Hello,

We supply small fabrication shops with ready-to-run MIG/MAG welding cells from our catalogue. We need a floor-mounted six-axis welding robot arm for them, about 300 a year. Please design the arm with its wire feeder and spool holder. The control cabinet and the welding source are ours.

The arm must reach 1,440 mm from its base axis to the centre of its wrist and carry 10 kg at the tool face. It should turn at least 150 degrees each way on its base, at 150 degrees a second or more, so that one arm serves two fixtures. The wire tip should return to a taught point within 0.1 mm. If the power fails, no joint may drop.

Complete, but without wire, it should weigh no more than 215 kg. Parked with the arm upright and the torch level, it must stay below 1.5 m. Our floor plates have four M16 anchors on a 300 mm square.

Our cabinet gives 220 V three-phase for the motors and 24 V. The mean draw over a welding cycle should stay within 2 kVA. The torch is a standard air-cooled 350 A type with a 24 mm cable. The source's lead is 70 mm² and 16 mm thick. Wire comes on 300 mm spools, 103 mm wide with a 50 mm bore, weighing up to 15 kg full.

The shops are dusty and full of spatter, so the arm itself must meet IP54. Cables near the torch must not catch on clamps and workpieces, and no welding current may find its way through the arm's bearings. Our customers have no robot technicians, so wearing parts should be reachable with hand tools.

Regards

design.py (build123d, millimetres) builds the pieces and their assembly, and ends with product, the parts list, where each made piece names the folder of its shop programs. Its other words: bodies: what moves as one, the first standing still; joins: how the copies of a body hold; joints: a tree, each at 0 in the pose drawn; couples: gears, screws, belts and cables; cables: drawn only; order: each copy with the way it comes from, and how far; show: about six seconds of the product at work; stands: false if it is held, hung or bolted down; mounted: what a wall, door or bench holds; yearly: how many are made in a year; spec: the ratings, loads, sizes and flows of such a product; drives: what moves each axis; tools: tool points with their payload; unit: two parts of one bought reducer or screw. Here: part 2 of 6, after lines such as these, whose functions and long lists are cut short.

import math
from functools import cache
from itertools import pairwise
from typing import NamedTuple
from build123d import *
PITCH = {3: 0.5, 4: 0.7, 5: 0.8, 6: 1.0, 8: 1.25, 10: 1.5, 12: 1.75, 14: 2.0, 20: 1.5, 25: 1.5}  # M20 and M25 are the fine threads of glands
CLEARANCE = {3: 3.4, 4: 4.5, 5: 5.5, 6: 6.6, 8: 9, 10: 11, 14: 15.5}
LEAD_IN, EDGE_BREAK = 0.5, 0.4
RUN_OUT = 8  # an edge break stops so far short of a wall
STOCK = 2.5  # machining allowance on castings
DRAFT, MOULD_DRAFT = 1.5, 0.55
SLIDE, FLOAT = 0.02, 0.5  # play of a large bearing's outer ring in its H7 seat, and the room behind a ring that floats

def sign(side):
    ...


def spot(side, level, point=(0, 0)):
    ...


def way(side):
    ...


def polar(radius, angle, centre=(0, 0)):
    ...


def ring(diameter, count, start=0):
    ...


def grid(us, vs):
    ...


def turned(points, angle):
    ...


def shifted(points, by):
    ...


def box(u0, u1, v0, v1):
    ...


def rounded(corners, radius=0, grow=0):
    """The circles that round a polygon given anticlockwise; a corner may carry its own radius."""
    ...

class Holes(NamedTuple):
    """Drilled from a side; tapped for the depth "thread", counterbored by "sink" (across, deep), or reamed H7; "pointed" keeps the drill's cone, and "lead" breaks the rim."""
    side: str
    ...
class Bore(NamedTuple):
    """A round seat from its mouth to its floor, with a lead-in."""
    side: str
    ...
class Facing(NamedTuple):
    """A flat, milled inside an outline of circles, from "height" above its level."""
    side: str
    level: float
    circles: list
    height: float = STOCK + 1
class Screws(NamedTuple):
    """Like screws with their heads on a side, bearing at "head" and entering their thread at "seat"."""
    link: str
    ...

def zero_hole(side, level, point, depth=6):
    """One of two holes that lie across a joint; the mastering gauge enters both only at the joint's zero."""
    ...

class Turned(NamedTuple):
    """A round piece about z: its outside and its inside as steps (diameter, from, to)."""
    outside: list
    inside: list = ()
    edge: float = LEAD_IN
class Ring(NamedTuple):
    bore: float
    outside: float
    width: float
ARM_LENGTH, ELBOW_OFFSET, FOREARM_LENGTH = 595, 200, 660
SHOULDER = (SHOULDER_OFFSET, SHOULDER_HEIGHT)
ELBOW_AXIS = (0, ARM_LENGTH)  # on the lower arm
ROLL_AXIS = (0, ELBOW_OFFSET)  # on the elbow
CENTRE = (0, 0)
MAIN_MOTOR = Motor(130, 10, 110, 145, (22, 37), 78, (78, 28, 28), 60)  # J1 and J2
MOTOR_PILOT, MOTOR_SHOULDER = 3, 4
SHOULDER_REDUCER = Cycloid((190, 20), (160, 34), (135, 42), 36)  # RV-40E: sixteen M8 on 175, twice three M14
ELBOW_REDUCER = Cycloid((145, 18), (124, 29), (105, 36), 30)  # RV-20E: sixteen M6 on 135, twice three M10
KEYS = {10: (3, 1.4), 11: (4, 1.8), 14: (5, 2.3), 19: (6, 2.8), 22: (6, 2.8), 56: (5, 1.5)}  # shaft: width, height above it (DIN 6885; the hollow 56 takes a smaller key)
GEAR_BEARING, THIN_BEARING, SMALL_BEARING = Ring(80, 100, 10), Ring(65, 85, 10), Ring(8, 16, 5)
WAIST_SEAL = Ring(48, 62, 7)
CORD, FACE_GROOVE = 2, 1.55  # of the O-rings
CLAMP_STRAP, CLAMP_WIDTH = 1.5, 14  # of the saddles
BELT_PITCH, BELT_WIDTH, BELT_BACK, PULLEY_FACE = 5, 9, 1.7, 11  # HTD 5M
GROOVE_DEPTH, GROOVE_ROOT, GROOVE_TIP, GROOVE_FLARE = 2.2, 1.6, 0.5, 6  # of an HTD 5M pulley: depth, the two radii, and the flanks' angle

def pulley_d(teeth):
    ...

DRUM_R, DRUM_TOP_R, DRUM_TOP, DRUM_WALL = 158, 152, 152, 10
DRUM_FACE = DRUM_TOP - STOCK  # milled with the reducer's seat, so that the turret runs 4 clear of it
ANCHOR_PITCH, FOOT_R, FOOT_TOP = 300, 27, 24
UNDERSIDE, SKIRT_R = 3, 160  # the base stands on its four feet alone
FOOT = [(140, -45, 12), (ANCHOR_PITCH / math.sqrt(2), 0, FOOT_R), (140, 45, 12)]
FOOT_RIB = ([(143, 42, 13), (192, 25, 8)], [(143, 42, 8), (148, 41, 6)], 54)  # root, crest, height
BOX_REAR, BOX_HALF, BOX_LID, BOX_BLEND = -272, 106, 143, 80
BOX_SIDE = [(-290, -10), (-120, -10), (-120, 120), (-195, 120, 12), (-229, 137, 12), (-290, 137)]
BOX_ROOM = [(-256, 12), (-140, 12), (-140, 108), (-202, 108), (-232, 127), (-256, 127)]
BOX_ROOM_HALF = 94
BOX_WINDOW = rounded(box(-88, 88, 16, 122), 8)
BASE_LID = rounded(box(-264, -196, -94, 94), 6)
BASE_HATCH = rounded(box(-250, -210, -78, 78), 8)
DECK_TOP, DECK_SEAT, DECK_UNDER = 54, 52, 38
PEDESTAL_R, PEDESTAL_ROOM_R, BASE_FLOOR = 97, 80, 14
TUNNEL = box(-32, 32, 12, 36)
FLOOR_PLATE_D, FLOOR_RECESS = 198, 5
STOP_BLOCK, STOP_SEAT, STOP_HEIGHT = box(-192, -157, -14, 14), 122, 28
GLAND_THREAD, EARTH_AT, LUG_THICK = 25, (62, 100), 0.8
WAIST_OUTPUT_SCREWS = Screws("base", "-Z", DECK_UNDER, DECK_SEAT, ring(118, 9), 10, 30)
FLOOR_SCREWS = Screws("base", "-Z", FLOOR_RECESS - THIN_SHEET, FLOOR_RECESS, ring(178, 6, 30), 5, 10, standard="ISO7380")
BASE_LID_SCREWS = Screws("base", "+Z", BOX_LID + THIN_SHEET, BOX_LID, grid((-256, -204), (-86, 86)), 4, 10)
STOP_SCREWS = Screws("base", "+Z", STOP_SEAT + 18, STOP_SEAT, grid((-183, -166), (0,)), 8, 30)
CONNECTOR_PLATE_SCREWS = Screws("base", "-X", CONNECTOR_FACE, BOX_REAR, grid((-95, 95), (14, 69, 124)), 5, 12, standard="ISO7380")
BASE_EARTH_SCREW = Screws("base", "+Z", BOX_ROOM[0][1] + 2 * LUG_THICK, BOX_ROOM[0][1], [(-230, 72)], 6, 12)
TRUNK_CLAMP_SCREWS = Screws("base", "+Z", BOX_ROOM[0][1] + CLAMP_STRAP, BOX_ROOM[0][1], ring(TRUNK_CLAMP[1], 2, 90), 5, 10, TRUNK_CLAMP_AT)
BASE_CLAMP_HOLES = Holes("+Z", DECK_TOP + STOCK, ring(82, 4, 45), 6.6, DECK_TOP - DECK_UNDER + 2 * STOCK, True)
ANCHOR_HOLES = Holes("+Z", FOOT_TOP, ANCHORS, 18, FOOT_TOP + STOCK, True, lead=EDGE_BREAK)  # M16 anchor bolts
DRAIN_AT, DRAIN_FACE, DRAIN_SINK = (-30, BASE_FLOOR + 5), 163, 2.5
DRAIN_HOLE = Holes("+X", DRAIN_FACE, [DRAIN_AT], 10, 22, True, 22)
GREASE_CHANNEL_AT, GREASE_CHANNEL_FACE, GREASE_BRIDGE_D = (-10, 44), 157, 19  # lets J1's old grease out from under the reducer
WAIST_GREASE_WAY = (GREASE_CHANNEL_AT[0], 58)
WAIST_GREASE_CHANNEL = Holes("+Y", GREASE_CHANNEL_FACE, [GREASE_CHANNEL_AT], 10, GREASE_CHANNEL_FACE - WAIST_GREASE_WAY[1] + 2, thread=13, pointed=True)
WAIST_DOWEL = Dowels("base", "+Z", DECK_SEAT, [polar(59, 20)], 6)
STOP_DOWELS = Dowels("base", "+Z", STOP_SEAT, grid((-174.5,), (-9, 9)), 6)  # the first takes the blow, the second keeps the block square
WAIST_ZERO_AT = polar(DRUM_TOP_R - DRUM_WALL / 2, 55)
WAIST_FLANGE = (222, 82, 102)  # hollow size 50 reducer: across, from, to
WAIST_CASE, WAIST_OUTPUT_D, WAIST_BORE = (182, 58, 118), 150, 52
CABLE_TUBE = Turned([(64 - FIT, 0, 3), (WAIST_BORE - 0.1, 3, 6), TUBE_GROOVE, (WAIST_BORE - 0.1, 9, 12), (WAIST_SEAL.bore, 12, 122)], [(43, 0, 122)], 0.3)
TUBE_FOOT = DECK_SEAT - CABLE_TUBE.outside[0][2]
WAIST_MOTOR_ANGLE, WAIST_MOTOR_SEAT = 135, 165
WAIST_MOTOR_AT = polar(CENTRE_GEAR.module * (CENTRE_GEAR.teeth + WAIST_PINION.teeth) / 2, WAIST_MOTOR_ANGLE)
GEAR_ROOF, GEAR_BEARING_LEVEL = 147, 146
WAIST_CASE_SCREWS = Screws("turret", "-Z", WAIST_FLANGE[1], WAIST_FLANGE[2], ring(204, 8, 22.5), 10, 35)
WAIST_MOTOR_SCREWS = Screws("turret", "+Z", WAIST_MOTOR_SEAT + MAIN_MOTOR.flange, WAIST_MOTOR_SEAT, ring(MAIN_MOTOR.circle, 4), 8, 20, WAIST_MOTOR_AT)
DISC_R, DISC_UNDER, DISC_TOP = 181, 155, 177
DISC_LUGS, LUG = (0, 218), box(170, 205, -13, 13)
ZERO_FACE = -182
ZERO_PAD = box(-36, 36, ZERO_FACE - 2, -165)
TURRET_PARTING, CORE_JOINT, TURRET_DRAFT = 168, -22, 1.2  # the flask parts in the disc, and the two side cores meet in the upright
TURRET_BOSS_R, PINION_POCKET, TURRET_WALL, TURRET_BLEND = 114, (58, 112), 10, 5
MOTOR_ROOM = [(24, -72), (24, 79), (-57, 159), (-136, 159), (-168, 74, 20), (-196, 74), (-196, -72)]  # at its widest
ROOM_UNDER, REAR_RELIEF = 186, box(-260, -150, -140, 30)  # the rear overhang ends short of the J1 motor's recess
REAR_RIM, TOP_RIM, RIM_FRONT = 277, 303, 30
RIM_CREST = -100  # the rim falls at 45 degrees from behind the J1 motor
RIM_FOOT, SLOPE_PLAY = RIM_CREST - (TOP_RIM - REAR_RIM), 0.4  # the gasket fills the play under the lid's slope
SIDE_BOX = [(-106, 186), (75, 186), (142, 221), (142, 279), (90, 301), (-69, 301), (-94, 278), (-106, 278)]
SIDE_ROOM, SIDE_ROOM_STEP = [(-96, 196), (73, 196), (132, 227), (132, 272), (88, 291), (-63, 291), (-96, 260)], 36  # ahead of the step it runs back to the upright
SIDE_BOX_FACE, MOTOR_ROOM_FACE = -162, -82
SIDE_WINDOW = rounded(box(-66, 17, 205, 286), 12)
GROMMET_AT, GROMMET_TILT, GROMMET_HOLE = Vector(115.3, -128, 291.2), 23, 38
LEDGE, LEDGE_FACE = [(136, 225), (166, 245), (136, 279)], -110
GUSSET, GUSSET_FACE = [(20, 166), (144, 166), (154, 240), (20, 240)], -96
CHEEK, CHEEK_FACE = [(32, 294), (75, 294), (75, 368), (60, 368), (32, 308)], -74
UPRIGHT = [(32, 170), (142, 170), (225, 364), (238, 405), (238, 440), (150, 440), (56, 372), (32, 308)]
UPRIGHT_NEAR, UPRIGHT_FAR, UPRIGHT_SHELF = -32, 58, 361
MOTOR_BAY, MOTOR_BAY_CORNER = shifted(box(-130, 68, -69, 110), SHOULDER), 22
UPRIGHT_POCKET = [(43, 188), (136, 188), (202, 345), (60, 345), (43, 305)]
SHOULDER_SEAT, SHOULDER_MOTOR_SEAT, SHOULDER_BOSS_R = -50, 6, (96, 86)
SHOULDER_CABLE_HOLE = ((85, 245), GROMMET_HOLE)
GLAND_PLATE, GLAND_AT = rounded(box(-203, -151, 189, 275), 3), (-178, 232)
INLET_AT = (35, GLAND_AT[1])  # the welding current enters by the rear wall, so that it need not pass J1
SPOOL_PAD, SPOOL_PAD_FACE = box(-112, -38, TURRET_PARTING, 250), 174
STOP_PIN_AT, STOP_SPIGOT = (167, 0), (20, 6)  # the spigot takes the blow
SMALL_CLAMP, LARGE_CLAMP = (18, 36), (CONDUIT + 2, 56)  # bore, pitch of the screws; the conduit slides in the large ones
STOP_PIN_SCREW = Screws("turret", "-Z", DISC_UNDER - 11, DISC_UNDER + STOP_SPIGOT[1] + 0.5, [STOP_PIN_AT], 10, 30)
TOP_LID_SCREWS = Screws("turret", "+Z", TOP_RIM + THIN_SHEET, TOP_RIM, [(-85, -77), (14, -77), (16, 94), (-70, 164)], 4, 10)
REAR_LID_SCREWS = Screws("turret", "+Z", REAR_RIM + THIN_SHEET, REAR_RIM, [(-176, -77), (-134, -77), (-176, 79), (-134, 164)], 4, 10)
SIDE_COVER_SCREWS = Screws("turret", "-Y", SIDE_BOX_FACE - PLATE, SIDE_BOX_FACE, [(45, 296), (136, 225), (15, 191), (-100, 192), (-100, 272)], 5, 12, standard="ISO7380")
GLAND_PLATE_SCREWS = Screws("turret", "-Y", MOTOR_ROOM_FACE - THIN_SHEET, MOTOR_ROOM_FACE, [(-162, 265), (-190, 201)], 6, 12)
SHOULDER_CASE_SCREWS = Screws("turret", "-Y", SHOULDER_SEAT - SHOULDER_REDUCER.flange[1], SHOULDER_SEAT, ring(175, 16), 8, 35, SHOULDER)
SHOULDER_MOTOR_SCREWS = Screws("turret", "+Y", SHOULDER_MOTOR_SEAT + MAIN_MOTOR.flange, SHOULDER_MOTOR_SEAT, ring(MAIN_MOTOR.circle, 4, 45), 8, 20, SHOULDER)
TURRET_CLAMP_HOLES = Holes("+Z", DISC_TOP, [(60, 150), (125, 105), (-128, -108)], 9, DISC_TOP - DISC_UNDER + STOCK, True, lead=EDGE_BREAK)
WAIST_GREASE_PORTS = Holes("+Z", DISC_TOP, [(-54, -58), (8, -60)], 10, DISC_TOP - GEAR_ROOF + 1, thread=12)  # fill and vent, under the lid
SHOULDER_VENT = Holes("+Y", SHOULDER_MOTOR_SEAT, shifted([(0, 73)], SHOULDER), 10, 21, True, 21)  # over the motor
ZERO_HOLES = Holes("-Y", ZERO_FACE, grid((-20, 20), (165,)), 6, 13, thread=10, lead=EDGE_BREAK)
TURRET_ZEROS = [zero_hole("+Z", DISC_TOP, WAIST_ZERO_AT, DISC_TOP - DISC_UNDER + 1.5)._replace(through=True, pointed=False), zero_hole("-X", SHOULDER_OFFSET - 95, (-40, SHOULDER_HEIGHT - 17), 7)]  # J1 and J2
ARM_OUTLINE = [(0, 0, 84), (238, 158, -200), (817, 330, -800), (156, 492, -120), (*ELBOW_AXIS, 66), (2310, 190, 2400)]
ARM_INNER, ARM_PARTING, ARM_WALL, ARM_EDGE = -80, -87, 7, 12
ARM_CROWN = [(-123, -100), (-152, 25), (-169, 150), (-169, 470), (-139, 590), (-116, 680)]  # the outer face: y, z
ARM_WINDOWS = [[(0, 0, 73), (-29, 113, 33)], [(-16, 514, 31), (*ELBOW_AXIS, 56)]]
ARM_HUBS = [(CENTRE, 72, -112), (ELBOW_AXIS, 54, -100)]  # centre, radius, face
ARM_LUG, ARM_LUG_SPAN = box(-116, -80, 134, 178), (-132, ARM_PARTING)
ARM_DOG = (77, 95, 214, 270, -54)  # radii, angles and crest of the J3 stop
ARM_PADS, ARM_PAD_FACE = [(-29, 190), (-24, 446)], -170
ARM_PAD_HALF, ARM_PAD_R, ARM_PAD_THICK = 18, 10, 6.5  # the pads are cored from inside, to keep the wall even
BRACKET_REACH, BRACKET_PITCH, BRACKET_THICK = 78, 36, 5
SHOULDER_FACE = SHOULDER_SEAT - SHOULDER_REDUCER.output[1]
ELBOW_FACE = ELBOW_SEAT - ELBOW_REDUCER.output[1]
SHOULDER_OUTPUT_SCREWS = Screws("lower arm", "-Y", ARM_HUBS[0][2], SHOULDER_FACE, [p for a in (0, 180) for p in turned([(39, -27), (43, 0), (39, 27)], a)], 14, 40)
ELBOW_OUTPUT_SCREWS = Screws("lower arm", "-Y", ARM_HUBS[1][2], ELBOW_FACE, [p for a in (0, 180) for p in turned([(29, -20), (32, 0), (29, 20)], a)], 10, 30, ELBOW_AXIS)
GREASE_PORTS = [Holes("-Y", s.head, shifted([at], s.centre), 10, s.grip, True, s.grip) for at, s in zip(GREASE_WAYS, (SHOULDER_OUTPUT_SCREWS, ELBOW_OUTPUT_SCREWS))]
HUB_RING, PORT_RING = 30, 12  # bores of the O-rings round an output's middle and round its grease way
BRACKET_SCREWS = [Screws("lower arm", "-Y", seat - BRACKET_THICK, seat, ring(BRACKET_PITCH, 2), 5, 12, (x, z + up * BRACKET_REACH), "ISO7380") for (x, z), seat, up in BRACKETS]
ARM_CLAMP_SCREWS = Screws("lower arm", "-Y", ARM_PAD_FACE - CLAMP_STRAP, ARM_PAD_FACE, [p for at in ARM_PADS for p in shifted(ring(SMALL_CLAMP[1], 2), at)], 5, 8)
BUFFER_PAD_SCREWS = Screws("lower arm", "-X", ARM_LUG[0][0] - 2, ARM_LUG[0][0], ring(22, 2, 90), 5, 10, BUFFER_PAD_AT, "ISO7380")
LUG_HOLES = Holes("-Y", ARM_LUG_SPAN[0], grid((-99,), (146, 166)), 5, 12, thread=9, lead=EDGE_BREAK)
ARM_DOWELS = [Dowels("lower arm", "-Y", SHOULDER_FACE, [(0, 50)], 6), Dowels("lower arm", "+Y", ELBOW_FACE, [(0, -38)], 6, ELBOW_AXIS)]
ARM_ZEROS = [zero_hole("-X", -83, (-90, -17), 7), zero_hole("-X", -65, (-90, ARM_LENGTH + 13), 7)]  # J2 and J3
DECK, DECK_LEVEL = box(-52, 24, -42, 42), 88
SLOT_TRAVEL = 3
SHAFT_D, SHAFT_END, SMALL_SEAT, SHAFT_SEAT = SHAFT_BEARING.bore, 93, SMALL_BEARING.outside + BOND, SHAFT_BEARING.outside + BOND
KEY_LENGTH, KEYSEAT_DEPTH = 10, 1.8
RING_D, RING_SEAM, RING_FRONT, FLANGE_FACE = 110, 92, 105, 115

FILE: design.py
CAP_RING_ZERO, FLANGE_ZERO = zero_hole("-Y", -RING_D / 2, (0, 98)), zero_hole("-Y", -43, (0, 110.5))  # J6

# ---------------------------------------------------------------- torch
SENSOR = [(0, 140), (25, 140), (25, 175), (33, 175), (35.5, 178), (35.5, 208), (34, 210), (35.5, 212), (35.5, 216), (31, 220), (31, 228), (27, 232), (23, 233), (25, 236), (25, 239), (23, 241), (25, 243), (25, 246), (22, 248), (0, 248)]
NECK_NUT = (248, 278, 42)  # from, to, across the flats
NECK_D, NECK_START, NECK_KNEE, NECK_ANGLE, NECK_RADIUS = 17, 293, 405, 32, 50
NOZZLE_D, NOZZLE_SPAN = 19, (62, 135)  # from the knee

# ---------------------------------------------------------------- wire feeder, on the elbow
FEEDER_REAR, FEEDER_FRONT, FEEDER_FLOOR, FEEDER_TOP = -255, -51, 122, 283
FEEDER_NEAR, FEEDER_WALL, FEEDER_FAR = -62, 27, 104.5
CASE_SHEET, DOOR_SHEET, DOOR_RADIUS, SHELL = 1.5, 1.5, 8, 2.5
LOUVRE, LOUVRES = (68, 10, 4), grid((-196, -108), (174, 188, 202, 216))
HINGES, HINGE_LENGTH = (-208, -86), 42
SHELF_THICK, SHELF_RAIL, SHELF_RAIL_END, SHELF_NEAR, SHELF_FAR = 4, 24, -60, -62, 62
SHELF = [(-247, SHELF_NEAR), (SHELF_RAIL_END, SHELF_NEAR), (SHELF_RAIL_END, -40), (14, -40), (14, SHELF_FAR), (-247, SHELF_FAR)]
SHELF_HOLES = [(-236 + 20 * k, 15) for k in range(9)]
INSULATOR = Turned([(24, 0, FEEDER_FLOOR - DECK_LEVEL - SHELF_THICK)], [])
INSULATORS = grid((-226, -90), (-42, 8))
DRIVE_AT, DRIVE_HOLE = (-153, 172), 64
FEEDER_PLUG, FEEDER_GLAND, GAS_INLET, GAS_OUTLET = (-38, 254), (-42, 178), (-42, 138), (10, 236)
SENSOR_PLUG, SENSOR_THREAD = (8, 140), 12
FEEDER_BLANKS, BLANK_HOLE = grid((-10, 12), (270,)), 10
OUTLET_HOLE, OUTLET_THREAD, OUTLET_SHOULDER, WELDING_LUG_THICK = 22, 16, -21, 4
LUG_BARREL, CABLE_CLAMP, CABLE_CLAMP_AT = (17, 19, 46), (17, SMALL_CLAMP[1]), (-66, ELBOW_OFFSET)  # the clamp takes J3's flexing off the crimp
CABLE_BRACKET = [(-32, DECK_LEVEL + SHELF_THICK), (32, DECK_LEVEL + SHELF_THICK), (32, 124), (-8, 124), (-8, 168), (-56, 168), (-56, 227), (-76, 227), (-76, 150), (-32, 150)]
FEEDER_SLEEVE, SPOOL_SLEEVE = 189, 216  # lengths
SLEEVE_FLANGE = (5, 66)  # thickness, pitch of its screws
SHELF_SCREWS = Screws("elbow", "+Z", DECK_LEVEL + SHELF_THICK, DECK_LEVEL, grid((-34,), (-20, 20)), 8, 16)
CABLE_BRACKET_SCREWS = Screws("elbow", "+Z", SHELF_SCREWS.head + BRACKET_THICK, DECK_LEVEL, grid((0,), (-20, 20)), 8, 20)
CABLE_CLAMP_SCREWS = Screws("elbow", "+X", OUTLET_SHOULDER + CLAMP_STRAP, OUTLET_SHOULDER, ring(CABLE_CLAMP[1], 2, 90), 5, 6, CABLE_CLAMP_AT)
RAIL_SCREWS = Screws("elbow", "-Y", SHELF_NEAR, SHELF_NEAR + SHELF_THICK, shifted(SHELF_HOLES[1::5], (0, DECK_LEVEL)), 5, 10)
DOOR_TOP_SCREW = Screws("elbow", "+Z", FEEDER_TOP, FEEDER_TOP - DOOR_SHEET, [(-245, 4)], 3, 8)
INSULATOR_SCREWS = Screws("elbow", "-Z", DECK_LEVEL, DECK_LEVEL + SHELF_THICK, INSULATORS, 5, 14)
FEEDER_SCREWS = Screws("elbow", "+Z", FEEDER_FLOOR + CASE_SHEET, FEEDER_FLOOR, INSULATORS, 5, 12)
DRIVE_SCREWS = Screws("elbow", "+Y", FEEDER_WALL, FEEDER_WALL - CASE_SHEET, grid((-52, 52), (-24, 56)), 5, 10, DRIVE_AT)
MOTOR_COVER_SCREWS = Screws("elbow", "-Y", FEEDER_WALL - CASE_SHEET, FEEDER_WALL, grid((-240, -66), (140, 264)), 4, 10)
OUTER_COVER_SCREWS = Screws("elbow", "+Y", FEEDER_FAR, FEEDER_FAR - SHELL, MOTOR_COVER_SCREWS.pattern, 4, 10, standard="ISO7380")
POST_SCREWS = Screws("elbow", "+Y", FEEDER_WALL, FEEDER_WALL - CASE_SHEET, grid((-242, -64), (159,)), 4, 10)
DOOR_SCREWS = Screws("elbow", "-Y", FEEDER_NEAR, FEEDER_NEAR + DOOR_SHEET, POST_SCREWS.pattern, 4, 10, standard="ISO7380")
HINGE_SCREWS = Screws("elbow", "+Z", FEEDER_TOP + 3, FEEDER_TOP, [p for x in HINGES for p in grid((x - 12, x + 12), (FEEDER_WALL - 11, FEEDER_WALL + 11))], 3, 8, standard="ISO7380")
FEEDER_SLEEVE_SCREWS = Screws("elbow", "-X", FEEDER_REAR - SLEEVE_FLANGE[0], FEEDER_REAR + CASE_SHEET, ring(SLEEVE_FLANGE[1], 2, 90), 5, 16, ROLL_AXIS)

# ---------------------------------------------------------------- spool holder, on the turret
SPOOL_AT, SPOOL_SHEET, SPOOL_BEND, SPOOL_TOP, SPOOL_TOP_FAR = (-185, 336), 6, 10, 518, 272
SPOOL_BRACKET = [(-323, 417, 10), (-260, 352, 5), (-267, 335, 5), (-118, 182, 8), (-42, 182, 8), (-42, 246, 8), (-110, 322, 5), (-105, 337, 5), (-183, 420, 5), (-201, 407, 5), (-242, 449, 10), (-242, SPOOL_TOP), (-323, SPOOL_TOP)]
SPOOL_INDEX = ring(72, 12)
SPOOL_STUDS, STUD_LENGTH, STUD_WASHER = SPOOL_INDEX[2::4], 22, Ring(8.4, 16, 1.6)
SLEEVE_AT, SLEEVE_TURN, SLEEVE_SPIGOT = (-276, 232), 65, (22, 14)  # the spigot keeps the live wire off the bracket
GUARD_R, GUARD_DEPTH, GUARD_SHEET, GUARD_WALL, GUARD_CORNER, GUARD_DRAFT = 160, 104, 4, 1.7, 8, 3
SPOOL_BARREL = (50, 18, 122)  # across, from, to: a 300 mm spool is 103 wide
GUARD_SEAT, GUARD_PLAY = SPOOL_PAD_FACE + SPOOL_SHEET, 0.15
GUARD_SPACER = Ring(10.5, 20, 2)  # washers take the clamping, so that the guard cannot craze
GUARD_LIP, GUARD_OPENING = 14, (164, 270)  # the rim is cut down to a lip between these angles, where the wire leaves
WIRE_WINDOW = Facing("+Z", GUARD_LIP, rounded([polar(r, a) for r, a in ((GUARD_R - 25, GUARD_OPENING[0]), (GUARD_R + 25, GUARD_OPENING[0]), (GUARD_R + 30, 200), (GUARD_R + 30, 235), (GUARD_R + 25, GUARD_OPENING[1]), (GUARD_R - 25, GUARD_OPENING[1]), (GUARD_R - 20, 217))], 11), GUARD_DEPTH - GUARD_LIP + 1)
SPOOL_BRACKET_SCREWS = Screws("turret", "+Y", GUARD_SEAT, SPOOL_PAD_FACE, [(-96, 194), (-54, 194), (-54, 228)], 8, 16)
SPOOL_CENTRE_SCREW = Screws("turret", "-Y", SPOOL_PAD_FACE, GUARD_SEAT + GUARD_SPACER.width, [CENTRE], 8, 20, SPOOL_AT)
SPOOL_SLEEVE_SCREWS = Screws("turret", "+Z", SPOOL_TOP + SLEEVE_FLANGE[0], SPOOL_TOP, ring(SLEEVE_FLANGE[1], 2, SLEEVE_TURN), 5, 12, SLEEVE_AT)


# ---------------------------------------------------------------- sketches and features
def across(axis, level):
    """The sketch plane square to an axis."""
    return {"X": Plane.YZ.offset(level), "Y": Plane.XZ.offset(-level), "Z": Plane.XY.offset(level)}[axis[-1]]


def place(side, level, point=CENTRE, turn=0):
    """Sets a piece's origin on a point, with its z axis toward a side."""
    return Plane(spot(side, level, point), spot(side, 0, polar(1, turn)), way(side)).location


def tangents(circles):
    """For each circle, the outward normal of the straight that leaves it for the next."""
    normals = []
    for (u0, v0, r0), (u1, v1, r1) in zip(circles, [*circles[1:], circles[0]]):
        run = Vector(u1 - u0, v1 - v0)
        lean = (r0 - r1) / run.length
        normals.append(run.normalized() * lean + Vector(run.Y, -run.X).normalized() * math.sqrt(1 - lean**2))
    return normals


def wrap(circles, grow=0):
    """A sketch drawn tight round circles (u, v, r), anticlockwise; a negative r is a hollow, no r a corner."""
    circles = [(u, v, (r[0] if r else 0) + grow) for u, v, *r in circles]
    if len(circles) == 1:
        return Face(Wire.make_circle(circles[0][2], Plane((*circles[0][:2], 0))))
    normals, edges = tangents(circles), []
    for k, (u, v, r) in enumerate(circles):
        centre, come, go, (u1, v1, r1) = Vector(u, v), normals[k - 1], normals[k], circles[(k + 1) % len(circles)]
        if r:
            sweep = math.degrees(math.atan2(come.cross(go).Z, come.dot(go))) % math.copysign(360, r)
            edges.append(Edge.make_three_point_arc(centre + come * r, centre + come.rotate(Axis.Z, sweep / 2) * r, centre + go * r))
        edges.append(Edge.make_line(centre + go * r, Vector(u1, v1) + go * r1))
    return Face(Wire(edges))


def disc(diameter, centre=CENTRE):
    return wrap([(*centre, diameter / 2)])


def prism(sketch, axis, start, end, draft=0, mode=Mode.ADD):
    """Extrudes a sketch, or several, along an axis from one level to another."""
    along = spot(axis, end - start)
    faces = [across(axis, start) * face for face in (sketch if isinstance(sketch, list) else sketch.faces())]
    return extrude([face if face.normal_at().dot(along) > 0 else -face for face in faces], along.length, taper=draft, mode=mode)


def cut(sketch, axis, start, end, draft=0):
    return prism(sketch, axis, start, end, draft, Mode.SUBTRACT)


def both_ways(sketch, near, far, draft=DRAFT, mode=Mode.ADD):
    """Extrudes along y, with draft, from the parting at y = 0."""
    return [prism(sketch, "Y", 0, end, draft, mode) for end in (near, far)]


def spin(profile, side="+Z", centre=CENTRE, mode=Mode.ADD):
    """Revolves a profile of (radius, level[, corner radius]) about an axis through a centre."""
    axis = "+" + side[-1]
    section = place(axis, 0, centre) * (Plane.XZ * wrap(rounded(profile) if any(len(p) > 2 for p in profile) else profile))
    return revolve(section, Axis(spot(axis, 0, centre), way(axis)), mode=mode)


def flow(sections, axis, mode=Mode.ADD):
    """Lofts straight through sketches given as (level, sketch)."""
    return loft([across(axis, level) * sketch for level, sketch in sections], ruled=True, mode=mode)


def contour(steps, edge, outside):
    """The (radius, z) line along steps, with its corners chamfered."""
    out, line = 1 if outside else -1, []
    for k, (d, z0, z1) in enumerate(steps):
        for z, other, inward in ((z0, k - 1, 1), (z1, k + 1, -1)):
            drop = out * (d - steps[other][0]) / 2 if 0 <= other < len(steps) else edge * 2
            size = min(edge, drop / 2) if drop > 0 else 0
            line += [(d / 2 - out * size, z), (d / 2, z + inward * size)][::inward] if size else [(d / 2, z)]
    return line


def turn(piece):
    """Revolves a turned piece about z."""
    outside = contour(piece.outside, piece.edge, True)
    inside = contour(piece.inside, piece.edge, False) or [(0, outside[0][1]), (0, outside[-1][1])]
    spin(outside + inside[::-1])


def machine(*features):
    """Cuts facings, bores and holes."""
    for f in features:
        out = sign(f.side)
        if isinstance(f, Facing):
            cut(wrap(f.circles), f.side, f.level, f.level + out * f.height)
        elif isinstance(f, Bore):
            r = f.d / 2
            mouth = [(r, f.mouth - out * f.lead), (r + f.lead, f.mouth)] if f.lead else [(r, f.mouth)]
            spin([(0, f.floor), (r, f.floor), *mouth, (0, f.mouth)], f.side, f.centre, Mode.SUBTRACT)
        else:
            steps = [(f.d, f.thread or f.depth), *([f.sink] if f.sink else []), *([(tap_drill(f.d), f.depth)] if 0 < f.thread < f.depth else [])]
            for d, depth in steps:
                cut([disc(d, p) for p in f.points], f.side, f.level, f.level - out * depth)
            for p in f.points if f.lead else ():
                spin([(0, f.level), (f.d / 2 + f.lead, f.level), (f.d / 2 - 1, f.level - out * (f.lead + 1)), (0, f.level - out * (f.lead + 1))], f.side, p, Mode.SUBTRACT)
            for p in f.points if f.pointed else ():
                floor, last = f.level - out * f.depth, steps[-1][0]
                spin([(0, floor), (last / 2, floor), (0, floor - out * 0.3 * last)], f.side, p, Mode.SUBTRACT)


def open_edges(piece, flat):
    """The runs of square edge round a flat, inside its outline, each with the way out of the metal at its start."""
    up, plane, runs = way(flat.side), across(flat.side, flat.level), []
    window = plane * wrap(flat.circles)
    for face in piece.faces().filter_by(plane).filter_by(lambda f: abs(plane.to_local_coords(f.center()).Z) < 1e-3):
        right = lambda line, at: line.tangent_at(at).cross(up)
        hand = lambda line: -1 if face.is_inside(line @ 0.4 + right(line, 0.4) * 0.1) else 1
        edges = [e for e in face.outer_wire().edges() if window.is_inside(e @ 0.5) and not piece.is_inside(e @ 0.5 + right(e, 0.5) * hand(e) - up * (EDGE_BREAK + 1))]
        for run in Wire.combine(edges):
            run = run if run.is_closed else run.trim(RUN_OUT / run.length, 1 - RUN_OUT / run.length)
            runs.append((run, right(run, 0) * hand(run)))
    return runs


def broken(piece, flats):
    """A piece with the open edges of its flats broken at 45 degrees."""
    with BuildPart() as part:
        add(piece)
        for flat in flats:
            up = way(flat.side)
            for run, out in open_edges(piece, flat):
                corners = [run @ 0 + out * u + up * v for u, v in ((-EDGE_BREAK - 0.2, 0.2), (1, -EDGE_BREAK - 1), (1, 0.2))]
                sweep(Face(Wire.make_polygon(corners)), run, transition=Transition.RIGHT, mode=Mode.SUBTRACT)
    return part.part


def tap_drill(size):
    return round(size - PITCH[size] + 0.01, 1)


def keyway(bore, start, end, play=0.0, mode=Mode.SUBTRACT):
    """A key or its way on the +x side of a shaft about z."""
    width, height = KEYS[bore]
    prism(wrap(box(bore / 2 - 1, bore / 2 + height - play, -width / 2 + play / 10, width / 2 - play / 10)), "Z", start, end, mode=mode)


def key_outline(start, grow=0):
    """A round-ended key of the small shafts, seen from +x."""
    r = KEYS[SHAFT_D][0] / 2
    return [(0, start + r, r + grow), (0, start + KEY_LENGTH - r, r + grow)]


def keyseats(starts):
    return [Facing("+X", SHAFT_D / 2 - KEYSEAT_DEPTH, key_outline(start), KEYSEAT_DEPTH + 0.2) for start in starts]


def flank(module, teeth, shift=0, backlash=0.08):
    """An involute flank from root to tip, as (radius, half the tooth's angle in degrees)."""
    pressure, pitch = math.radians(20), module * teeth / 2
    base, root, tip = pitch * math.cos(pressure), pitch + module * (shift - 1.25), pitch + module * (shift + 1)
    involute = lambda angle: math.tan(angle) - angle
    half = (module * (math.pi / 2 + 2 * shift * math.tan(pressure)) - backlash) / (2 * pitch) + involute(pressure)
    low = max(base, root)
    return [(r, math.degrees(half - involute(math.acos(min(base / r, 1))))) for r in ([root] if root < low else []) + [low, (low + tip) / 2, tip]]


def cut_teeth(gear):
    """Cuts the gaps between the teeth; a tooth stands on +x."""
    side, step = flank(gear.module, gear.teeth, gear.shift, gear.backlash), 360 / gear.teeth
    one, other = ([Vector(polar(r, at + out * a)) for r, a in side] for at, out in ((0, 1), (step, -1)))
    edges = [Edge.make_three_point_arc(*points[-3:]) for points in (one, other)]
    floor, beyond = one[-3::-1] + other[:-2], [one[-1], one[-1] * 1.1, other[-1] * 1.1, other[-1]]
    gap = Face(Wire(edges + [Edge.make_line(a, b) for line in (floor, beyond) for a, b in zip(line, line[1:])]))
    cut([Rot(0, 0, step * k) * gap for k in range(gear.teeth)], "Z", gear.start, gear.end)


def groove_form(teeth):
    """The circles of the groove that lies on +x: a tip, the root, the next tip."""
    rim = pulley_d(teeth) / 2
    root = rim - GROOVE_DEPTH + GROOVE_ROOT
    (_, aside), = turned([(root, 0)], -GROOVE_FLARE)
    aside += GROOVE_ROOT + GROOVE_TIP
    (u, v), = turned([(math.sqrt((rim - GROOVE_TIP) ** 2 - aside**2), aside)], GROOVE_FLARE)
    return [(u, -v, GROOVE_TIP), (root, 0, -GROOVE_ROOT), (u, v, GROOVE_TIP)]


def cut_grooves(teeth, start):
    """Cuts the teeth of an HTD 5M pulley."""
    outline = wrap([circle for k in range(teeth) for circle in turned(groove_form(teeth), 360 * k / teeth)])
    cut([Face(disc(pulley_d(teeth) + 1).outer_wire(), [outline.outer_wire()])], "Z", start, start + PULLEY_FACE)


def slots(screws):
    return [wrap([(u - SLOT_TRAVEL / 2, v, 2.25), (u + SLOT_TRAVEL / 2, v, 2.25)]) for u, v in screws.pattern]


def clear_of(*sets):
    return [disc(CLEARANCE[s.size], p) for s in sets for p in s.points]


def threads_for(*sets):
    return [disc(s.size, p) for s in sets for p in s.points]


def flange_up(axis, outer, inward, span, height, thick, radius, up=1):
    """Bends a flange square from a sheet that lies on z = 0: its outer face, the way to the sheet, its span along the bend."""
    zero = 0 if up > 0 else thick
    section = [(0, 0, radius + thick), (radius + 2 * thick, 0), (radius + 2 * thick, thick), (thick, thick, radius), (thick, height), (0, height)]
    section = [(outer + inward * a, zero + up * b, *r) for a, b, *r in section]
    along = "Y" if axis == "X" else "X"
    cut(wrap(box(*sorted((outer - inward, outer + inward * (radius + thick))), -1, thick + 1)), along, *span)
    prism(wrap(rounded(section[:: inward * up])), along, *span)


# ---------------------------------------------------------------- base
def box_blend(z):
    """The section in which the connector box blends into the drum."""
    drum, half = DRUM_R + 0.4 - (DRUM_R - DRUM_TOP_R) * z / DRUM_TOP, BOX_HALF - (z - UNDERSIDE) * math.tan(math.radians(1.2))
    angle = 180 - math.degrees(math.asin((half + BOX_BLEND) / (drum + BOX_BLEND)))
    u, v = polar(drum + BOX_BLEND - 0.2, angle)
    side = [polar(drum - 1, angle - 3), (u, v, -BOX_BLEND + 0.3), (u - 12, half - 1)]
    return wrap(side + [(u, -v, *r) for u, v, *r in side[::-1]])


@cache
def base_skin():
    """The outside of the base as cast, solid."""
    with BuildPart() as part:
        spin([(0, UNDERSIDE), (SKIRT_R, UNDERSIDE), (SKIRT_R - 0.6, FOOT_TOP - 2.5), (DRUM_R - 0.6, FOOT_TOP - 0.5), (DRUM_TOP_R, DRUM_TOP, 2), (0, DRUM_TOP)])
        with BuildPart():
            prism(wrap(rounded(box(BOX_REAR - 8, -100, -BOX_HALF, BOX_HALF), 8)), "Z", UNDERSIDE, BOX_LID, 1.2)
            prism(wrap(rounded(BOX_SIDE)), "Y", -BOX_HALF - 1, BOX_HALF + 1, mode=Mode.INTERSECT)
            cut(wrap(box(-BOX_HALF - 1, BOX_HALF + 1, -10, BOX_LID)), "X", BOX_REAR, BOX_REAR - 20)
        flow([(z, box_blend(z)) for z in (UNDERSIDE, BOX_SIDE[2][1])], "Z")
        root, crest, height = FOOT_RIB
        for angle in (45, 135, 225, 315):
            for end in (-STOCK, FOOT_TOP):
                prism(wrap(turned(FOOT, angle)), "Z", UNDERSIDE, end, 3)
            for hand in (1, -1):
                low, high = (wrap(turned([(u, hand * v, r) for u, v, r in rib], angle)) for rib in (root, crest))
                flow([(FOOT_TOP - 2, low), (height, high)], "Z")
        prism(wrap(BASE_LID, 2), "Z", 118, BOX_LID + STOCK, 3)
        prism(wrap(rounded(STOP_BLOCK, 3), 6), "Z", 118, STOP_SEAT + STOCK, 3)
        prism(wrap(rounded(box(140, DRAIN_FACE, DRAIN_AT[0] - 12, DRAIN_AT[0] + 12), 3)), "Z", UNDERSIDE, DRAIN_AT[1] + 11, 2)
    return part.part


@cache
def base_well():
    """The ring-shaped well round the pedestal, open at the top."""
    with BuildPart() as part:
        inner = DRUM_TOP_R - DRUM_WALL
        spin([(0, DECK_TOP + STOCK), (PEDESTAL_R - 2, DECK_TOP + STOCK, 4), (PEDESTAL_R, BASE_FLOOR, 6), (inner + 4, BASE_FLOOR, 6), (inner, DRUM_TOP + 1), (0, DRUM_TOP + 1)])
        cut(wrap(rounded(TUNNEL, 6), 9), "X", -DRUM_R, -PEDESTAL_ROOM_R)
        cut(disc(GREASE_BRIDGE_D, GREASE_CHANNEL_AT), "Y", PEDESTAL_ROOM_R, DRUM_R)
    return part.part


@cache
def base_room():
    """Connector box, cable tunnel and the room under the deck, with their openings."""
    with BuildPart() as part:
        prism(wrap(rounded(BOX_ROOM, 6)), "Y", -BOX_ROOM_HALF, BOX_ROOM_HALF)
        cut(disc(2 * DRUM_R - 4), "Z", 0, BOX_LID)
        prism(wrap(BOX_WINDOW), "X", BOX_REAR - 1, BOX_ROOM[0][0] + 10)
        prism(wrap(BASE_HATCH), "Z", 100, BOX_LID + STOCK + 1)
        prism(wrap(rounded(TUNNEL, 6)), "X", -DRUM_R - 10, -PEDESTAL_ROOM_R + 15)
        spin([(0, -STOCK - 1), (PEDESTAL_ROOM_R + 1, -STOCK - 1), (PEDESTAL_ROOM_R, DECK_UNDER - 1, 5), (30, DECK_UNDER - 1), (18, DECK_UNDER + 8), (0, DECK_UNDER + 8)])
    return part.part


@cache
def base_casting():
    with BuildPart() as part:
        add(base_skin())
        add([base_well(), base_room()], mode=Mode.SUBTRACT)
    return part.part


BASE_BELOW = [
    *(Facing("-Z", 0, rounded(box(-215, 215, *span), 20)) for span in ((20, 215), (-215, -20))),
    Bore("-Z", CENTRE, FLOOR_PLATE_D + 2, UNDERSIDE, FLOOR_RECESS),
    WAIST_OUTPUT_SCREWS.cleared(1.5),
    FLOOR_SCREWS.tapped(),
    *(screws.tapped(screws.seat - UNDERSIDE)._replace(side="-Z", level=UNDERSIDE) for screws in (BASE_EARTH_SCREW, TRUNK_CLAMP_SCREWS)),
]
BASE_ABOVE = [
    Facing("+Z", DRUM_FACE, [(0, 0, DRUM_R + 7)]),
    Facing("+Z", BOX_LID, rounded(box(-300, -170, -130, 130), 30)),
    Facing("+Z", STOP_SEAT, rounded(box(-193, -155, -26, 26), 8)),
    Facing("+Z", DECK_TOP, [(0, 0, 125)]),
    Bore("+Z", CENTRE, WAIST_OUTPUT_D, DECK_TOP, DECK_SEAT),
    Bore("+Z", CENTRE, round(CABLE_TUBE.outside[0][0]), DECK_SEAT, TUBE_FOOT),
    Bore("+Z", CENTRE, CABLE_TUBE.inside[0][0], TUBE_FOOT, DECK_UNDER - 2, 0),
    Facing("+Z", DECK_SEAT - FACE_GROOVE, [(*WAIST_GREASE_WAY, PORT_RING / 2 + CORD)], FACE_GROOVE),
    Holes("+Z", DECK_SEAT, [WAIST_GREASE_WAY], 6, DECK_SEAT - GREASE_CHANNEL_AT[1]),
    BASE_LID_SCREWS.tapped(),
    STOP_SCREWS.tapped(STOP_SEAT - BOX_ROOM[2][1]),
]
BASE_EDGES = BASE_ABOVE[1:2]  # round the lid, where a hand meets them
BASE_DRILLED = [
    ANCHOR_HOLES, CONNECTOR_PLATE_SCREWS.tapped(), WAIST_GREASE_CHANNEL, WAIST_DOWEL.holes("+Z"), STOP_DOWELS.holes("+Z"), zero_hole("+Z", DRUM_FACE, WAIST_ZERO_AT),
]


@cache
def base_milled():
    with BuildPart() as part:
        add(base_casting())
        machine(BASE_CLAMP_HOLES, *BASE_BELOW, *BASE_ABOVE, *BASE_DRILLED, DRAIN_HOLE, Bore("+X", DRAIN_AT, DRAIN_HOLE.d, DRAIN_FACE, DRAIN_FACE - 2 * DRAIN_SINK, DRAIN_SINK))
    return part.part


def make_base():
    return broken(base_milled(), BASE_EDGES)


# ---------------------------------------------------------------- turret
def motor_square(grow):
    half = MAIN_MOTOR.frame / 2
    return rounded(shifted(turned(box(-half, half, -half, half), WAIST_MOTOR_ANGLE), WAIST_MOTOR_AT), 23, grow)


def lean(length):
    """How far a wall of the turret leans over a length."""
    return length * math.tan(math.radians(TURRET_DRAFT))

def over_rim(stock, top):
    """What lies over the motor room's stepped rim, seen from the side."""
    crest, foot = (x - stock * math.tan(math.pi / 8) for x in (RIM_CREST, RIM_FOOT))
    return [(-230, REAR_RIM + stock), (foot, REAR_RIM + stock), (crest, TOP_RIM + stock), (crest, top), (-230, top)]


@cache
def turret_body():
    """What the pattern forms, drafted down and up from the parting: the disc, the reducer's boss and the housing over the J1 motor, solid."""
    top, ((left, _), (right, _), (_, pad), _) = TOP_RIM + STOCK, SPOOL_PAD
    with BuildPart() as part:
        prism(wrap(rounded(MOTOR_ROOM, 2, TURRET_WALL + lean(top - TURRET_PARTING))), "Z", TURRET_PARTING, top, TURRET_DRAFT)
        cut(wrap(over_rim(STOCK, top + 1)), "Y", -100, 200)
        cut(wrap(box(-230, 60, -100, MOTOR_ROOM_FACE)), "Z", TURRET_PARTING, top)
        cut(wrap(rounded(REAR_RELIEF, 8)), "Z", TURRET_PARTING, ROOM_UNDER, TURRET_DRAFT)
        prism(wrap(rounded(box(left, right, 140, SPOOL_PAD_FACE + STOCK + lean(pad - TURRET_PARTING)), 6)), "Z", TURRET_PARTING, pad, TURRET_DRAFT)
        spin([(0, DISC_UNDER - 1.5), (DISC_R - 0.5, DISC_UNDER - 1.5), (DISC_R, TURRET_PARTING), (DISC_R - 0.5, DISC_TOP, 4), (0, DISC_TOP)])
        for angle in DISC_LUGS:
            prism(wrap(rounded(turned(LUG, angle), 3)), "Z", TURRET_PARTING, DISC_UNDER + 2, 3)
        for end in (DISC_UNDER - 1.5, DISC_TOP - 1):
            prism(wrap(rounded(ZERO_PAD, 3)), "Z", TURRET_PARTING, end, DRAFT)
        prism(disc(2 * TURRET_BOSS_R + 3), "Z", DISC_UNDER, WAIST_FLANGE[2] - STOCK, DRAFT)
        prism(disc(PINION_POCKET[0] + 16, WAIST_MOTOR_AT), "Z", DISC_UNDER, WAIST_FLANGE[2] + 2, DRAFT)
    return part.part


def toward_arm(outline, root, face):
    """A box or rib that stands toward the arm, drafted so that its outline holds at its face."""
    prism(wrap(rounded(outline, 4, lean(root - face))), "Y", root, face, TURRET_DRAFT)


@cache
def turret_upright():
    """What the two side cores form, drafted from their joint: the upright, J2's boss, the side box and the ribs, solid."""
    near, far = SHOULDER_BOSS_R
    with BuildPart() as part:
        for face in (UPRIGHT_NEAR, UPRIGHT_FAR):
            prism(wrap(UPRIGHT), "Y", CORE_JOINT, face, TURRET_DRAFT)
        fillet(part.edges().filter_by(lambda e: e.length > 190 and abs(e.center().Y - CORE_JOINT) > 1), 6)
        cut(wrap([(UPRIGHT_FAR, UPRIGHT_SHELF), (UPRIGHT_FAR, 441), (SHOULDER_MOTOR_SEAT, 441)]), "X", 0, 260)
        cut(wrap(rounded(MOTOR_BAY, MOTOR_BAY_CORNER, lean(UPRIGHT_FAR - SHOULDER_MOTOR_SEAT))), "Y", UPRIGHT_FAR, SHOULDER_MOTOR_SEAT + STOCK, TURRET_DRAFT)
        for outline, face in ((LEDGE, LEDGE_FACE), (GUSSET, GUSSET_FACE), (CHEEK, CHEEK_FACE)):
            with BuildPart() as rib:
                toward_arm(outline, CORE_JOINT, face)
                fillet(rib.faces().sort_by(Axis.Y)[0].edges(), 3)
                cut(disc(2 * near + 10, SHOULDER), "Y", face, SHOULDER_SEAT, TURRET_DRAFT)
        toward_arm(SIDE_BOX, UPRIGHT_NEAR, SIDE_BOX_FACE - STOCK)
        spin([(0, SHOULDER_SEAT - STOCK), (near, SHOULDER_SEAT - STOCK), (near + 0.8, CORE_JOINT + 6, 30), (far, SHOULDER_MOTOR_SEAT + STOCK), (0, SHOULDER_MOTOR_SEAT + STOCK)], "Y", SHOULDER)
        cut(wrap(box(-230, MOTOR_ROOM[0][0] + 4, MOTOR_ROOM_FACE + 4, 0)), "Z", TURRET_PARTING, TOP_RIM + 10)
    return part.part


@cache
def waist_well():
    """The room of the J1 reducer, its gears and the cable tube: a round core."""
    with BuildPart() as part:
        prism(disc(WAIST_CASE[0] - 2 * STOCK), "Z", WAIST_FLANGE[2] - STOCK, GEAR_ROOF - STOCK)
        prism(disc(PINION_POCKET[0], WAIST_MOTOR_AT), "Z", PINION_POCKET[1], WAIST_MOTOR_SEAT - MOTOR_PILOT - 2)
        prism(disc(WAIST_SEAL.outside - 6), "Z", GEAR_ROOF - 5, DISC_TOP)
    return part.part


@cache
def motor_room():
    """The J1 motor's room and recess, up into its print: a core that is drafted both ways from the rear rim."""
    with BuildPart() as part:
        for end in (DISC_TOP, TOP_RIM + 30):
            prism(wrap(rounded(MOTOR_ROOM, 6)), "Z", REAR_RIM + STOCK, end, TURRET_DRAFT)
        cut(wrap(rounded(REAR_RELIEF, 8, TURRET_WALL - 1)), "Z", DISC_TOP, ROOM_UNDER + 8, TURRET_DRAFT)
        prism(wrap(motor_square(3.2)), "Z", DISC_TOP, WAIST_MOTOR_SEAT + STOCK, TURRET_DRAFT)
        prism(disc(MAIN_MOTOR.pilot - 2 * STOCK, WAIST_MOTOR_AT), "Z", WAIST_MOTOR_SEAT + STOCK, WAIST_MOTOR_SEAT - MOTOR_PILOT - 2, TURRET_DRAFT)
    return part.part


@cache
def shoulder_well():
    """The room of the J2 reducer and its motor's pilot, on the near core."""
    floor = SHOULDER_SEAT + SHOULDER_REDUCER.spigot[1]
    with BuildPart() as part:
        prism(disc(SHOULDER_REDUCER.spigot[0] - 2 * STOCK + 1, SHOULDER), "Y", SHOULDER_SEAT - STOCK, floor, TURRET_DRAFT)
        prism(disc(MAIN_MOTOR.pilot - 2 * STOCK + 1, SHOULDER), "Y", floor, SHOULDER_MOTOR_SEAT + STOCK, TURRET_DRAFT)
    return part.part


@cache
def turret_casting():
    with BuildPart() as part:
        add([turret_body(), turret_upright()])
        fillet([e for e in part.edges().filter_by_position(Axis.Z, DISC_TOP - 0.01, DISC_TOP + 0.01) if e.center().X > 2 * RIM_FRONT and e.bounding_box().size.Z < 0.01], TURRET_BLEND)
        with BuildPart(mode=Mode.SUBTRACT):  # the side box's room
            prism(wrap(rounded(SIDE_ROOM, 6)), "Y", SIDE_BOX_FACE - STOCK, UPRIGHT_NEAR, TURRET_DRAFT)
            cut(wrap(box(-120, SIDE_ROOM_STEP, 180, 310)), "Y", UPRIGHT_NEAR, MOTOR_ROOM_FACE, TURRET_DRAFT)
        cut([wrap(SIDE_WINDOW), disc(GLAND_THREAD + 13, GLAND_AT)], "Y", MOTOR_ROOM_FACE, MOTOR_ROOM_FACE + TURRET_WALL + 8, TURRET_DRAFT)
        cut(wrap(rounded(UPRIGHT_POCKET, 10)), "Y", UPRIGHT_FAR, CORE_JOINT, TURRET_DRAFT)
        cut(disc(SHOULDER_CABLE_HOLE[1], SHOULDER_CABLE_HOLE[0]), "Y", UPRIGHT_NEAR, CORE_JOINT)
        add([waist_well(), motor_room(), shoulder_well()], mode=Mode.SUBTRACT)
    return part.part


GEAR_BEARING_TOP = GEAR_BEARING_LEVEL + GEAR_BEARING.width + FLOAT
WAIST_SEAL_LEVEL = GEAR_BEARING_TOP + 1
TURRET_BELOW = [
    Facing("-Z", WAIST_FLANGE[2], [(0, 0, 145)], STOCK + 0.5),
    Bore("-Z", CENTRE, WAIST_CASE[0], WAIST_FLANGE[2], GEAR_ROOF, 1),
    Bore("-Z", CENTRE, GEAR_BEARING.outside + SLIDE, GEAR_ROOF, GEAR_BEARING_TOP),
    Bore("-Z", CENTRE, 92, GEAR_BEARING_TOP, WAIST_SEAL_LEVEL, 0),
    Bore("-Z", CENTRE, WAIST_SEAL.outside, WAIST_SEAL_LEVEL, WAIST_SEAL_LEVEL + WAIST_SEAL.width),
    Facing("-Z", DISC_UNDER, [(*STOP_PIN_AT, 20)]),
    Bore("-Z", STOP_PIN_AT, STOP_SPIGOT[0], DISC_UNDER, STOP_PIN_SCREW.seat),
    WAIST_CASE_SCREWS.tapped(),
    STOP_PIN_SCREW.tapped(DISC_TOP - STOP_PIN_SCREW.seat),
]
TURRET_ABOVE = [
    Facing("+Z", TOP_RIM, rounded([(RIM_FOOT, -96), (RIM_FRONT, -96), (RIM_FRONT, 105), (-45, 190), (RIM_FOOT, 190)], 11)),
    Facing("+Z", REAR_RIM, rounded(box(-230, RIM_FOOT, -96, 190), 11)),
    Facing("+Z", WAIST_MOTOR_SEAT, motor_square(2.5)),
    Bore("+Z", WAIST_MOTOR_AT, MAIN_MOTOR.pilot, WAIST_MOTOR_SEAT, WAIST_MOTOR_SEAT - MOTOR_PILOT - 1, 0),
    TOP_LID_SCREWS.tapped(),
    REAR_LID_SCREWS.tapped(),
]
TURRET_NEAR = [
    Facing("-Y", ZERO_FACE, rounded(box(-60, 60, 140, 190), 11)),
    Facing("-Y", SIDE_BOX_FACE, rounded(box(-130, 165, 180, 325), 11)),
    Facing("-Y", SHOULDER_SEAT, [(*SHOULDER, 98)]),
    Bore("-Y", SHOULDER, SHOULDER_REDUCER.spigot[0], SHOULDER_SEAT, SHOULDER_SEAT + SHOULDER_REDUCER.spigot[1] + 2, 1),
    Bore("-Y", SHOULDER, MAIN_MOTOR.pilot, SHOULDER_SEAT + SHOULDER_REDUCER.spigot[1] + 2, SHOULDER_MOTOR_SEAT + STOCK + 1, 0),
    SHOULDER_CASE_SCREWS.tapped(),
    SIDE_COVER_SCREWS.tapped(),
]
TURRET_FAR = [
    Facing("+Y", SHOULDER_MOTOR_SEAT, rounded(MOTOR_BAY, MOTOR_BAY_CORNER, -1)),
    Bore("+Y", SHOULDER, MAIN_MOTOR.pilot, SHOULDER_MOTOR_SEAT, SHOULDER_MOTOR_SEAT - 2, 1),
    SHOULDER_MOTOR_SCREWS.tapped(),
    SHOULDER_VENT,
    Facing("+Y", SPOOL_PAD_FACE, rounded(SPOOL_PAD, 2, 10), 5),
    SPOOL_BRACKET_SCREWS.tapped(24),
]
TURRET_EDGES = [Facing("+Z", TOP_RIM, rounded(box(RIM_FOOT, RIM_FRONT, 100, 190))), TURRET_ABOVE[1], *TURRET_NEAR[:3], TURRET_FAR[0], TURRET_FAR[4]]  # where a hand meets them
CONDUIT_HOLE = Holes("+Z", 1, [CENTRE], GROMMET_HOLE, TURRET_WALL + 5, True)
CONDUIT_PLACE = Location(GROMMET_AT, (0, GROMMET_TILT, 0))  # square to the side box's slope
INLET_HOLE = CONDUIT_HOLE._replace(d=GLAND_THREAD, thread=CONDUIT_HOLE.depth)
INLET_PLACE = Location((MOTOR_ROOM[-1][0] - TURRET_WALL - lean(TOP_RIM + STOCK - INLET_AT[1]), *INLET_AT), (0, TURRET_DRAFT - 90, 0))  # square to the rear wall
OVER_GEARS, OVER_AIR = ([p for p in WAIST_MOTOR_SCREWS.points if (math.hypot(*p) < TURRET_BOSS_R) == inner] for inner in (True, False))
TURRET_DRILLED = [
    WAIST_MOTOR_SCREWS.tapped()._replace(points=OVER_GEARS), WAIST_MOTOR_SCREWS.tapped(WAIST_MOTOR_SEAT - DISC_UNDER + 1.5)._replace(points=OVER_AIR),
    WAIST_GREASE_PORTS, ZERO_HOLES, GLAND_PLATE_SCREWS.tapped(TURRET_WALL + 8), *TURRET_ZEROS,
]


@cache
def turret_milled():
    with BuildPart() as part:
        add(turret_casting())
        machine(TURRET_CLAMP_HOLES, *TURRET_BELOW, *TURRET_ABOVE, *TURRET_NEAR, *TURRET_FAR, *TURRET_DRILLED)
        for y in (MOTOR_ROOM_FACE - 2, MOTOR_ROOM[2][1] - 2):  # the rim's slope, on the near and the far wall
            cut(wrap(over_rim(0, TOP_RIM + 5)), "Y", y, y + TURRET_WALL + 6)
        for at, hole in ((CONDUIT_PLACE, CONDUIT_HOLE), (INLET_PLACE, INLET_HOLE)):
            with Locations(at * Pos(0, 0, hole.level)):
                Cylinder(hole.d / 2, hole.depth, align=(Align.CENTER, Align.CENTER, Align.MAX), mode=Mode.SUBTRACT)
    return part.part


def make_turret():
    return broken(turret_milled(), TURRET_EDGES)


# ---------------------------------------------------------------- lower arm
def arm_body(wall, edge):
    """The bowed body from the parting out to its crowned face, less a wall."""
    crown = [(y + wall, z, *([150] if 0 < k < len(ARM_CROWN) - 1 else [])) for k, (y, z) in enumerate(ARM_CROWN)]
    with BuildPart() as part:
        prism(wrap(ARM_OUTLINE, -wall), "Y", ARM_PARTING, -175, DRAFT)
        prism(wrap(rounded([(0, crown[0][1]), (0, crown[-1][1]), *crown[::-1]])), "X", -150, 150, mode=Mode.INTERSECT)
        fillet(part.edges().filter_by(lambda e: e.bounding_box().max.Y < ARM_PARTING - 18 and not e.bounding_box().size.Z < 1e-3), edge)
    return part.part


def arm_pad(x, z, grow=0):
    return wrap([(x - ARM_PAD_HALF, z, ARM_PAD_R), (x + ARM_PAD_HALF, z, ARM_PAD_R)], grow)


@cache
def arm_skin():
    with BuildPart() as part:
        add(arm_body(0, ARM_EDGE))
        flow([(ARM_PARTING, wrap(ARM_OUTLINE)), (ARM_INNER - 3, wrap(ARM_OUTLINE, -0.6)), (ARM_INNER, wrap(ARM_OUTLINE, -4))], "Y")
        prism(wrap(rounded(ARM_LUG, 3)), "Y", ARM_LUG_SPAN[1], ARM_LUG_SPAN[0], 1)
        for x, z in ARM_PADS:
            prism(arm_pad(x, z, 5), "Y", ARM_PAD_FACE + 4, ARM_PAD_FACE - 1.5, 45)  # its flank slopes, so that milling leaves no square edge
        inner, outer, first, last, crest = ARM_DOG
        middle = (first + last) / 2
        dog = [polar(inner, first), polar(outer, first), polar(outer + 8, middle), polar(outer, last), polar(inner, last), polar(inner + 2, middle + 12), polar(inner + 2, middle - 12)]
        prism(wrap(rounded(shifted(dog, ELBOW_AXIS), 3)), "Y", ARM_PARTING, crest, DRAFT)
        for (centre, radius, _), reducer in zip(ARM_HUBS, (SHOULDER_REDUCER, ELBOW_REDUCER)):
            prism(disc(reducer.output[0] + 14, centre), "Y", ARM_INNER - 1, ARM_INNER + 1.5, 5)
    return part.part


@cache
def arm_room():
    """The hollow of the arm with its two windows."""
    with BuildPart() as part:
        add(arm_body(ARM_WALL, ARM_EDGE - ARM_WALL))
        prism([wrap(window) for window in ARM_WINDOWS], "Y", -108, -185)
        prism([arm_pad(x, z) for x, z in ARM_PADS], "Y", ARM_PAD_FACE + 10, ARM_PAD_FACE + ARM_PAD_THICK, 20)
        for centre, radius, face in ARM_HUBS:
            cut(disc(2 * radius + 16, centre), "Y", ARM_INNER, face + 0.5, 2)
            cut(disc(2 * radius - 5, centre), "Y", face + 0.5, face - STOCK, 5)  # the stock ends inside the milled face, which so leaves no lip
        for screws in BRACKET_SCREWS:
            cut([disc(19, p) for p in screws.points], "Y", ARM_INNER, screws.seat - STOCK, 2)
    return part.part


@cache
def arm_casting():
    with BuildPart() as part:
        add(arm_skin())
        add(arm_room(), mode=Mode.SUBTRACT)
    return part.part


ARM_INSIDE = [
    [
        Facing("+Y", ARM_INNER, [(*centre, reducer.output[0] / 2 + 8.5)], 2),
        Bore("+Y", centre, reducer.output[0], ARM_INNER, face),
        *(Facing("+Y", face - FACE_GROOVE, [(*at, bore / 2 + CORD)], FACE_GROOVE) for at, bore in ((centre, HUB_RING), (port.points[0], PORT_RING))),
    ]
    for (centre, _, _), reducer, face, port in zip(ARM_HUBS, (SHOULDER_REDUCER, ELBOW_REDUCER), (SHOULDER_FACE, ELBOW_FACE), GREASE_PORTS)
]
ARM_OUTSIDE = [
    [Facing("-Y", face, [(*centre, radius - 2)]), Facing("-Y", screws.seat, [(*p, 11) for p in screws.points]), Facing("-Y", ARM_PAD_FACE, [(*pad, 32)])]
    for (centre, radius, face), screws, pad in zip(ARM_HUBS, BRACKET_SCREWS, ARM_PADS)
]
ARM_DRILLED = [
    SHOULDER_OUTPUT_SCREWS.cleared(), ELBOW_OUTPUT_SCREWS.cleared(), *GREASE_PORTS,
    *(screws.tapped() for screws in BRACKET_SCREWS), ARM_CLAMP_SCREWS.tapped(ARM_PAD_THICK), LUG_HOLES, BUFFER_PAD_SCREWS.tapped(),
    *(dowels.holes("+Y") for dowels in ARM_DOWELS), *ARM_ZEROS,
]
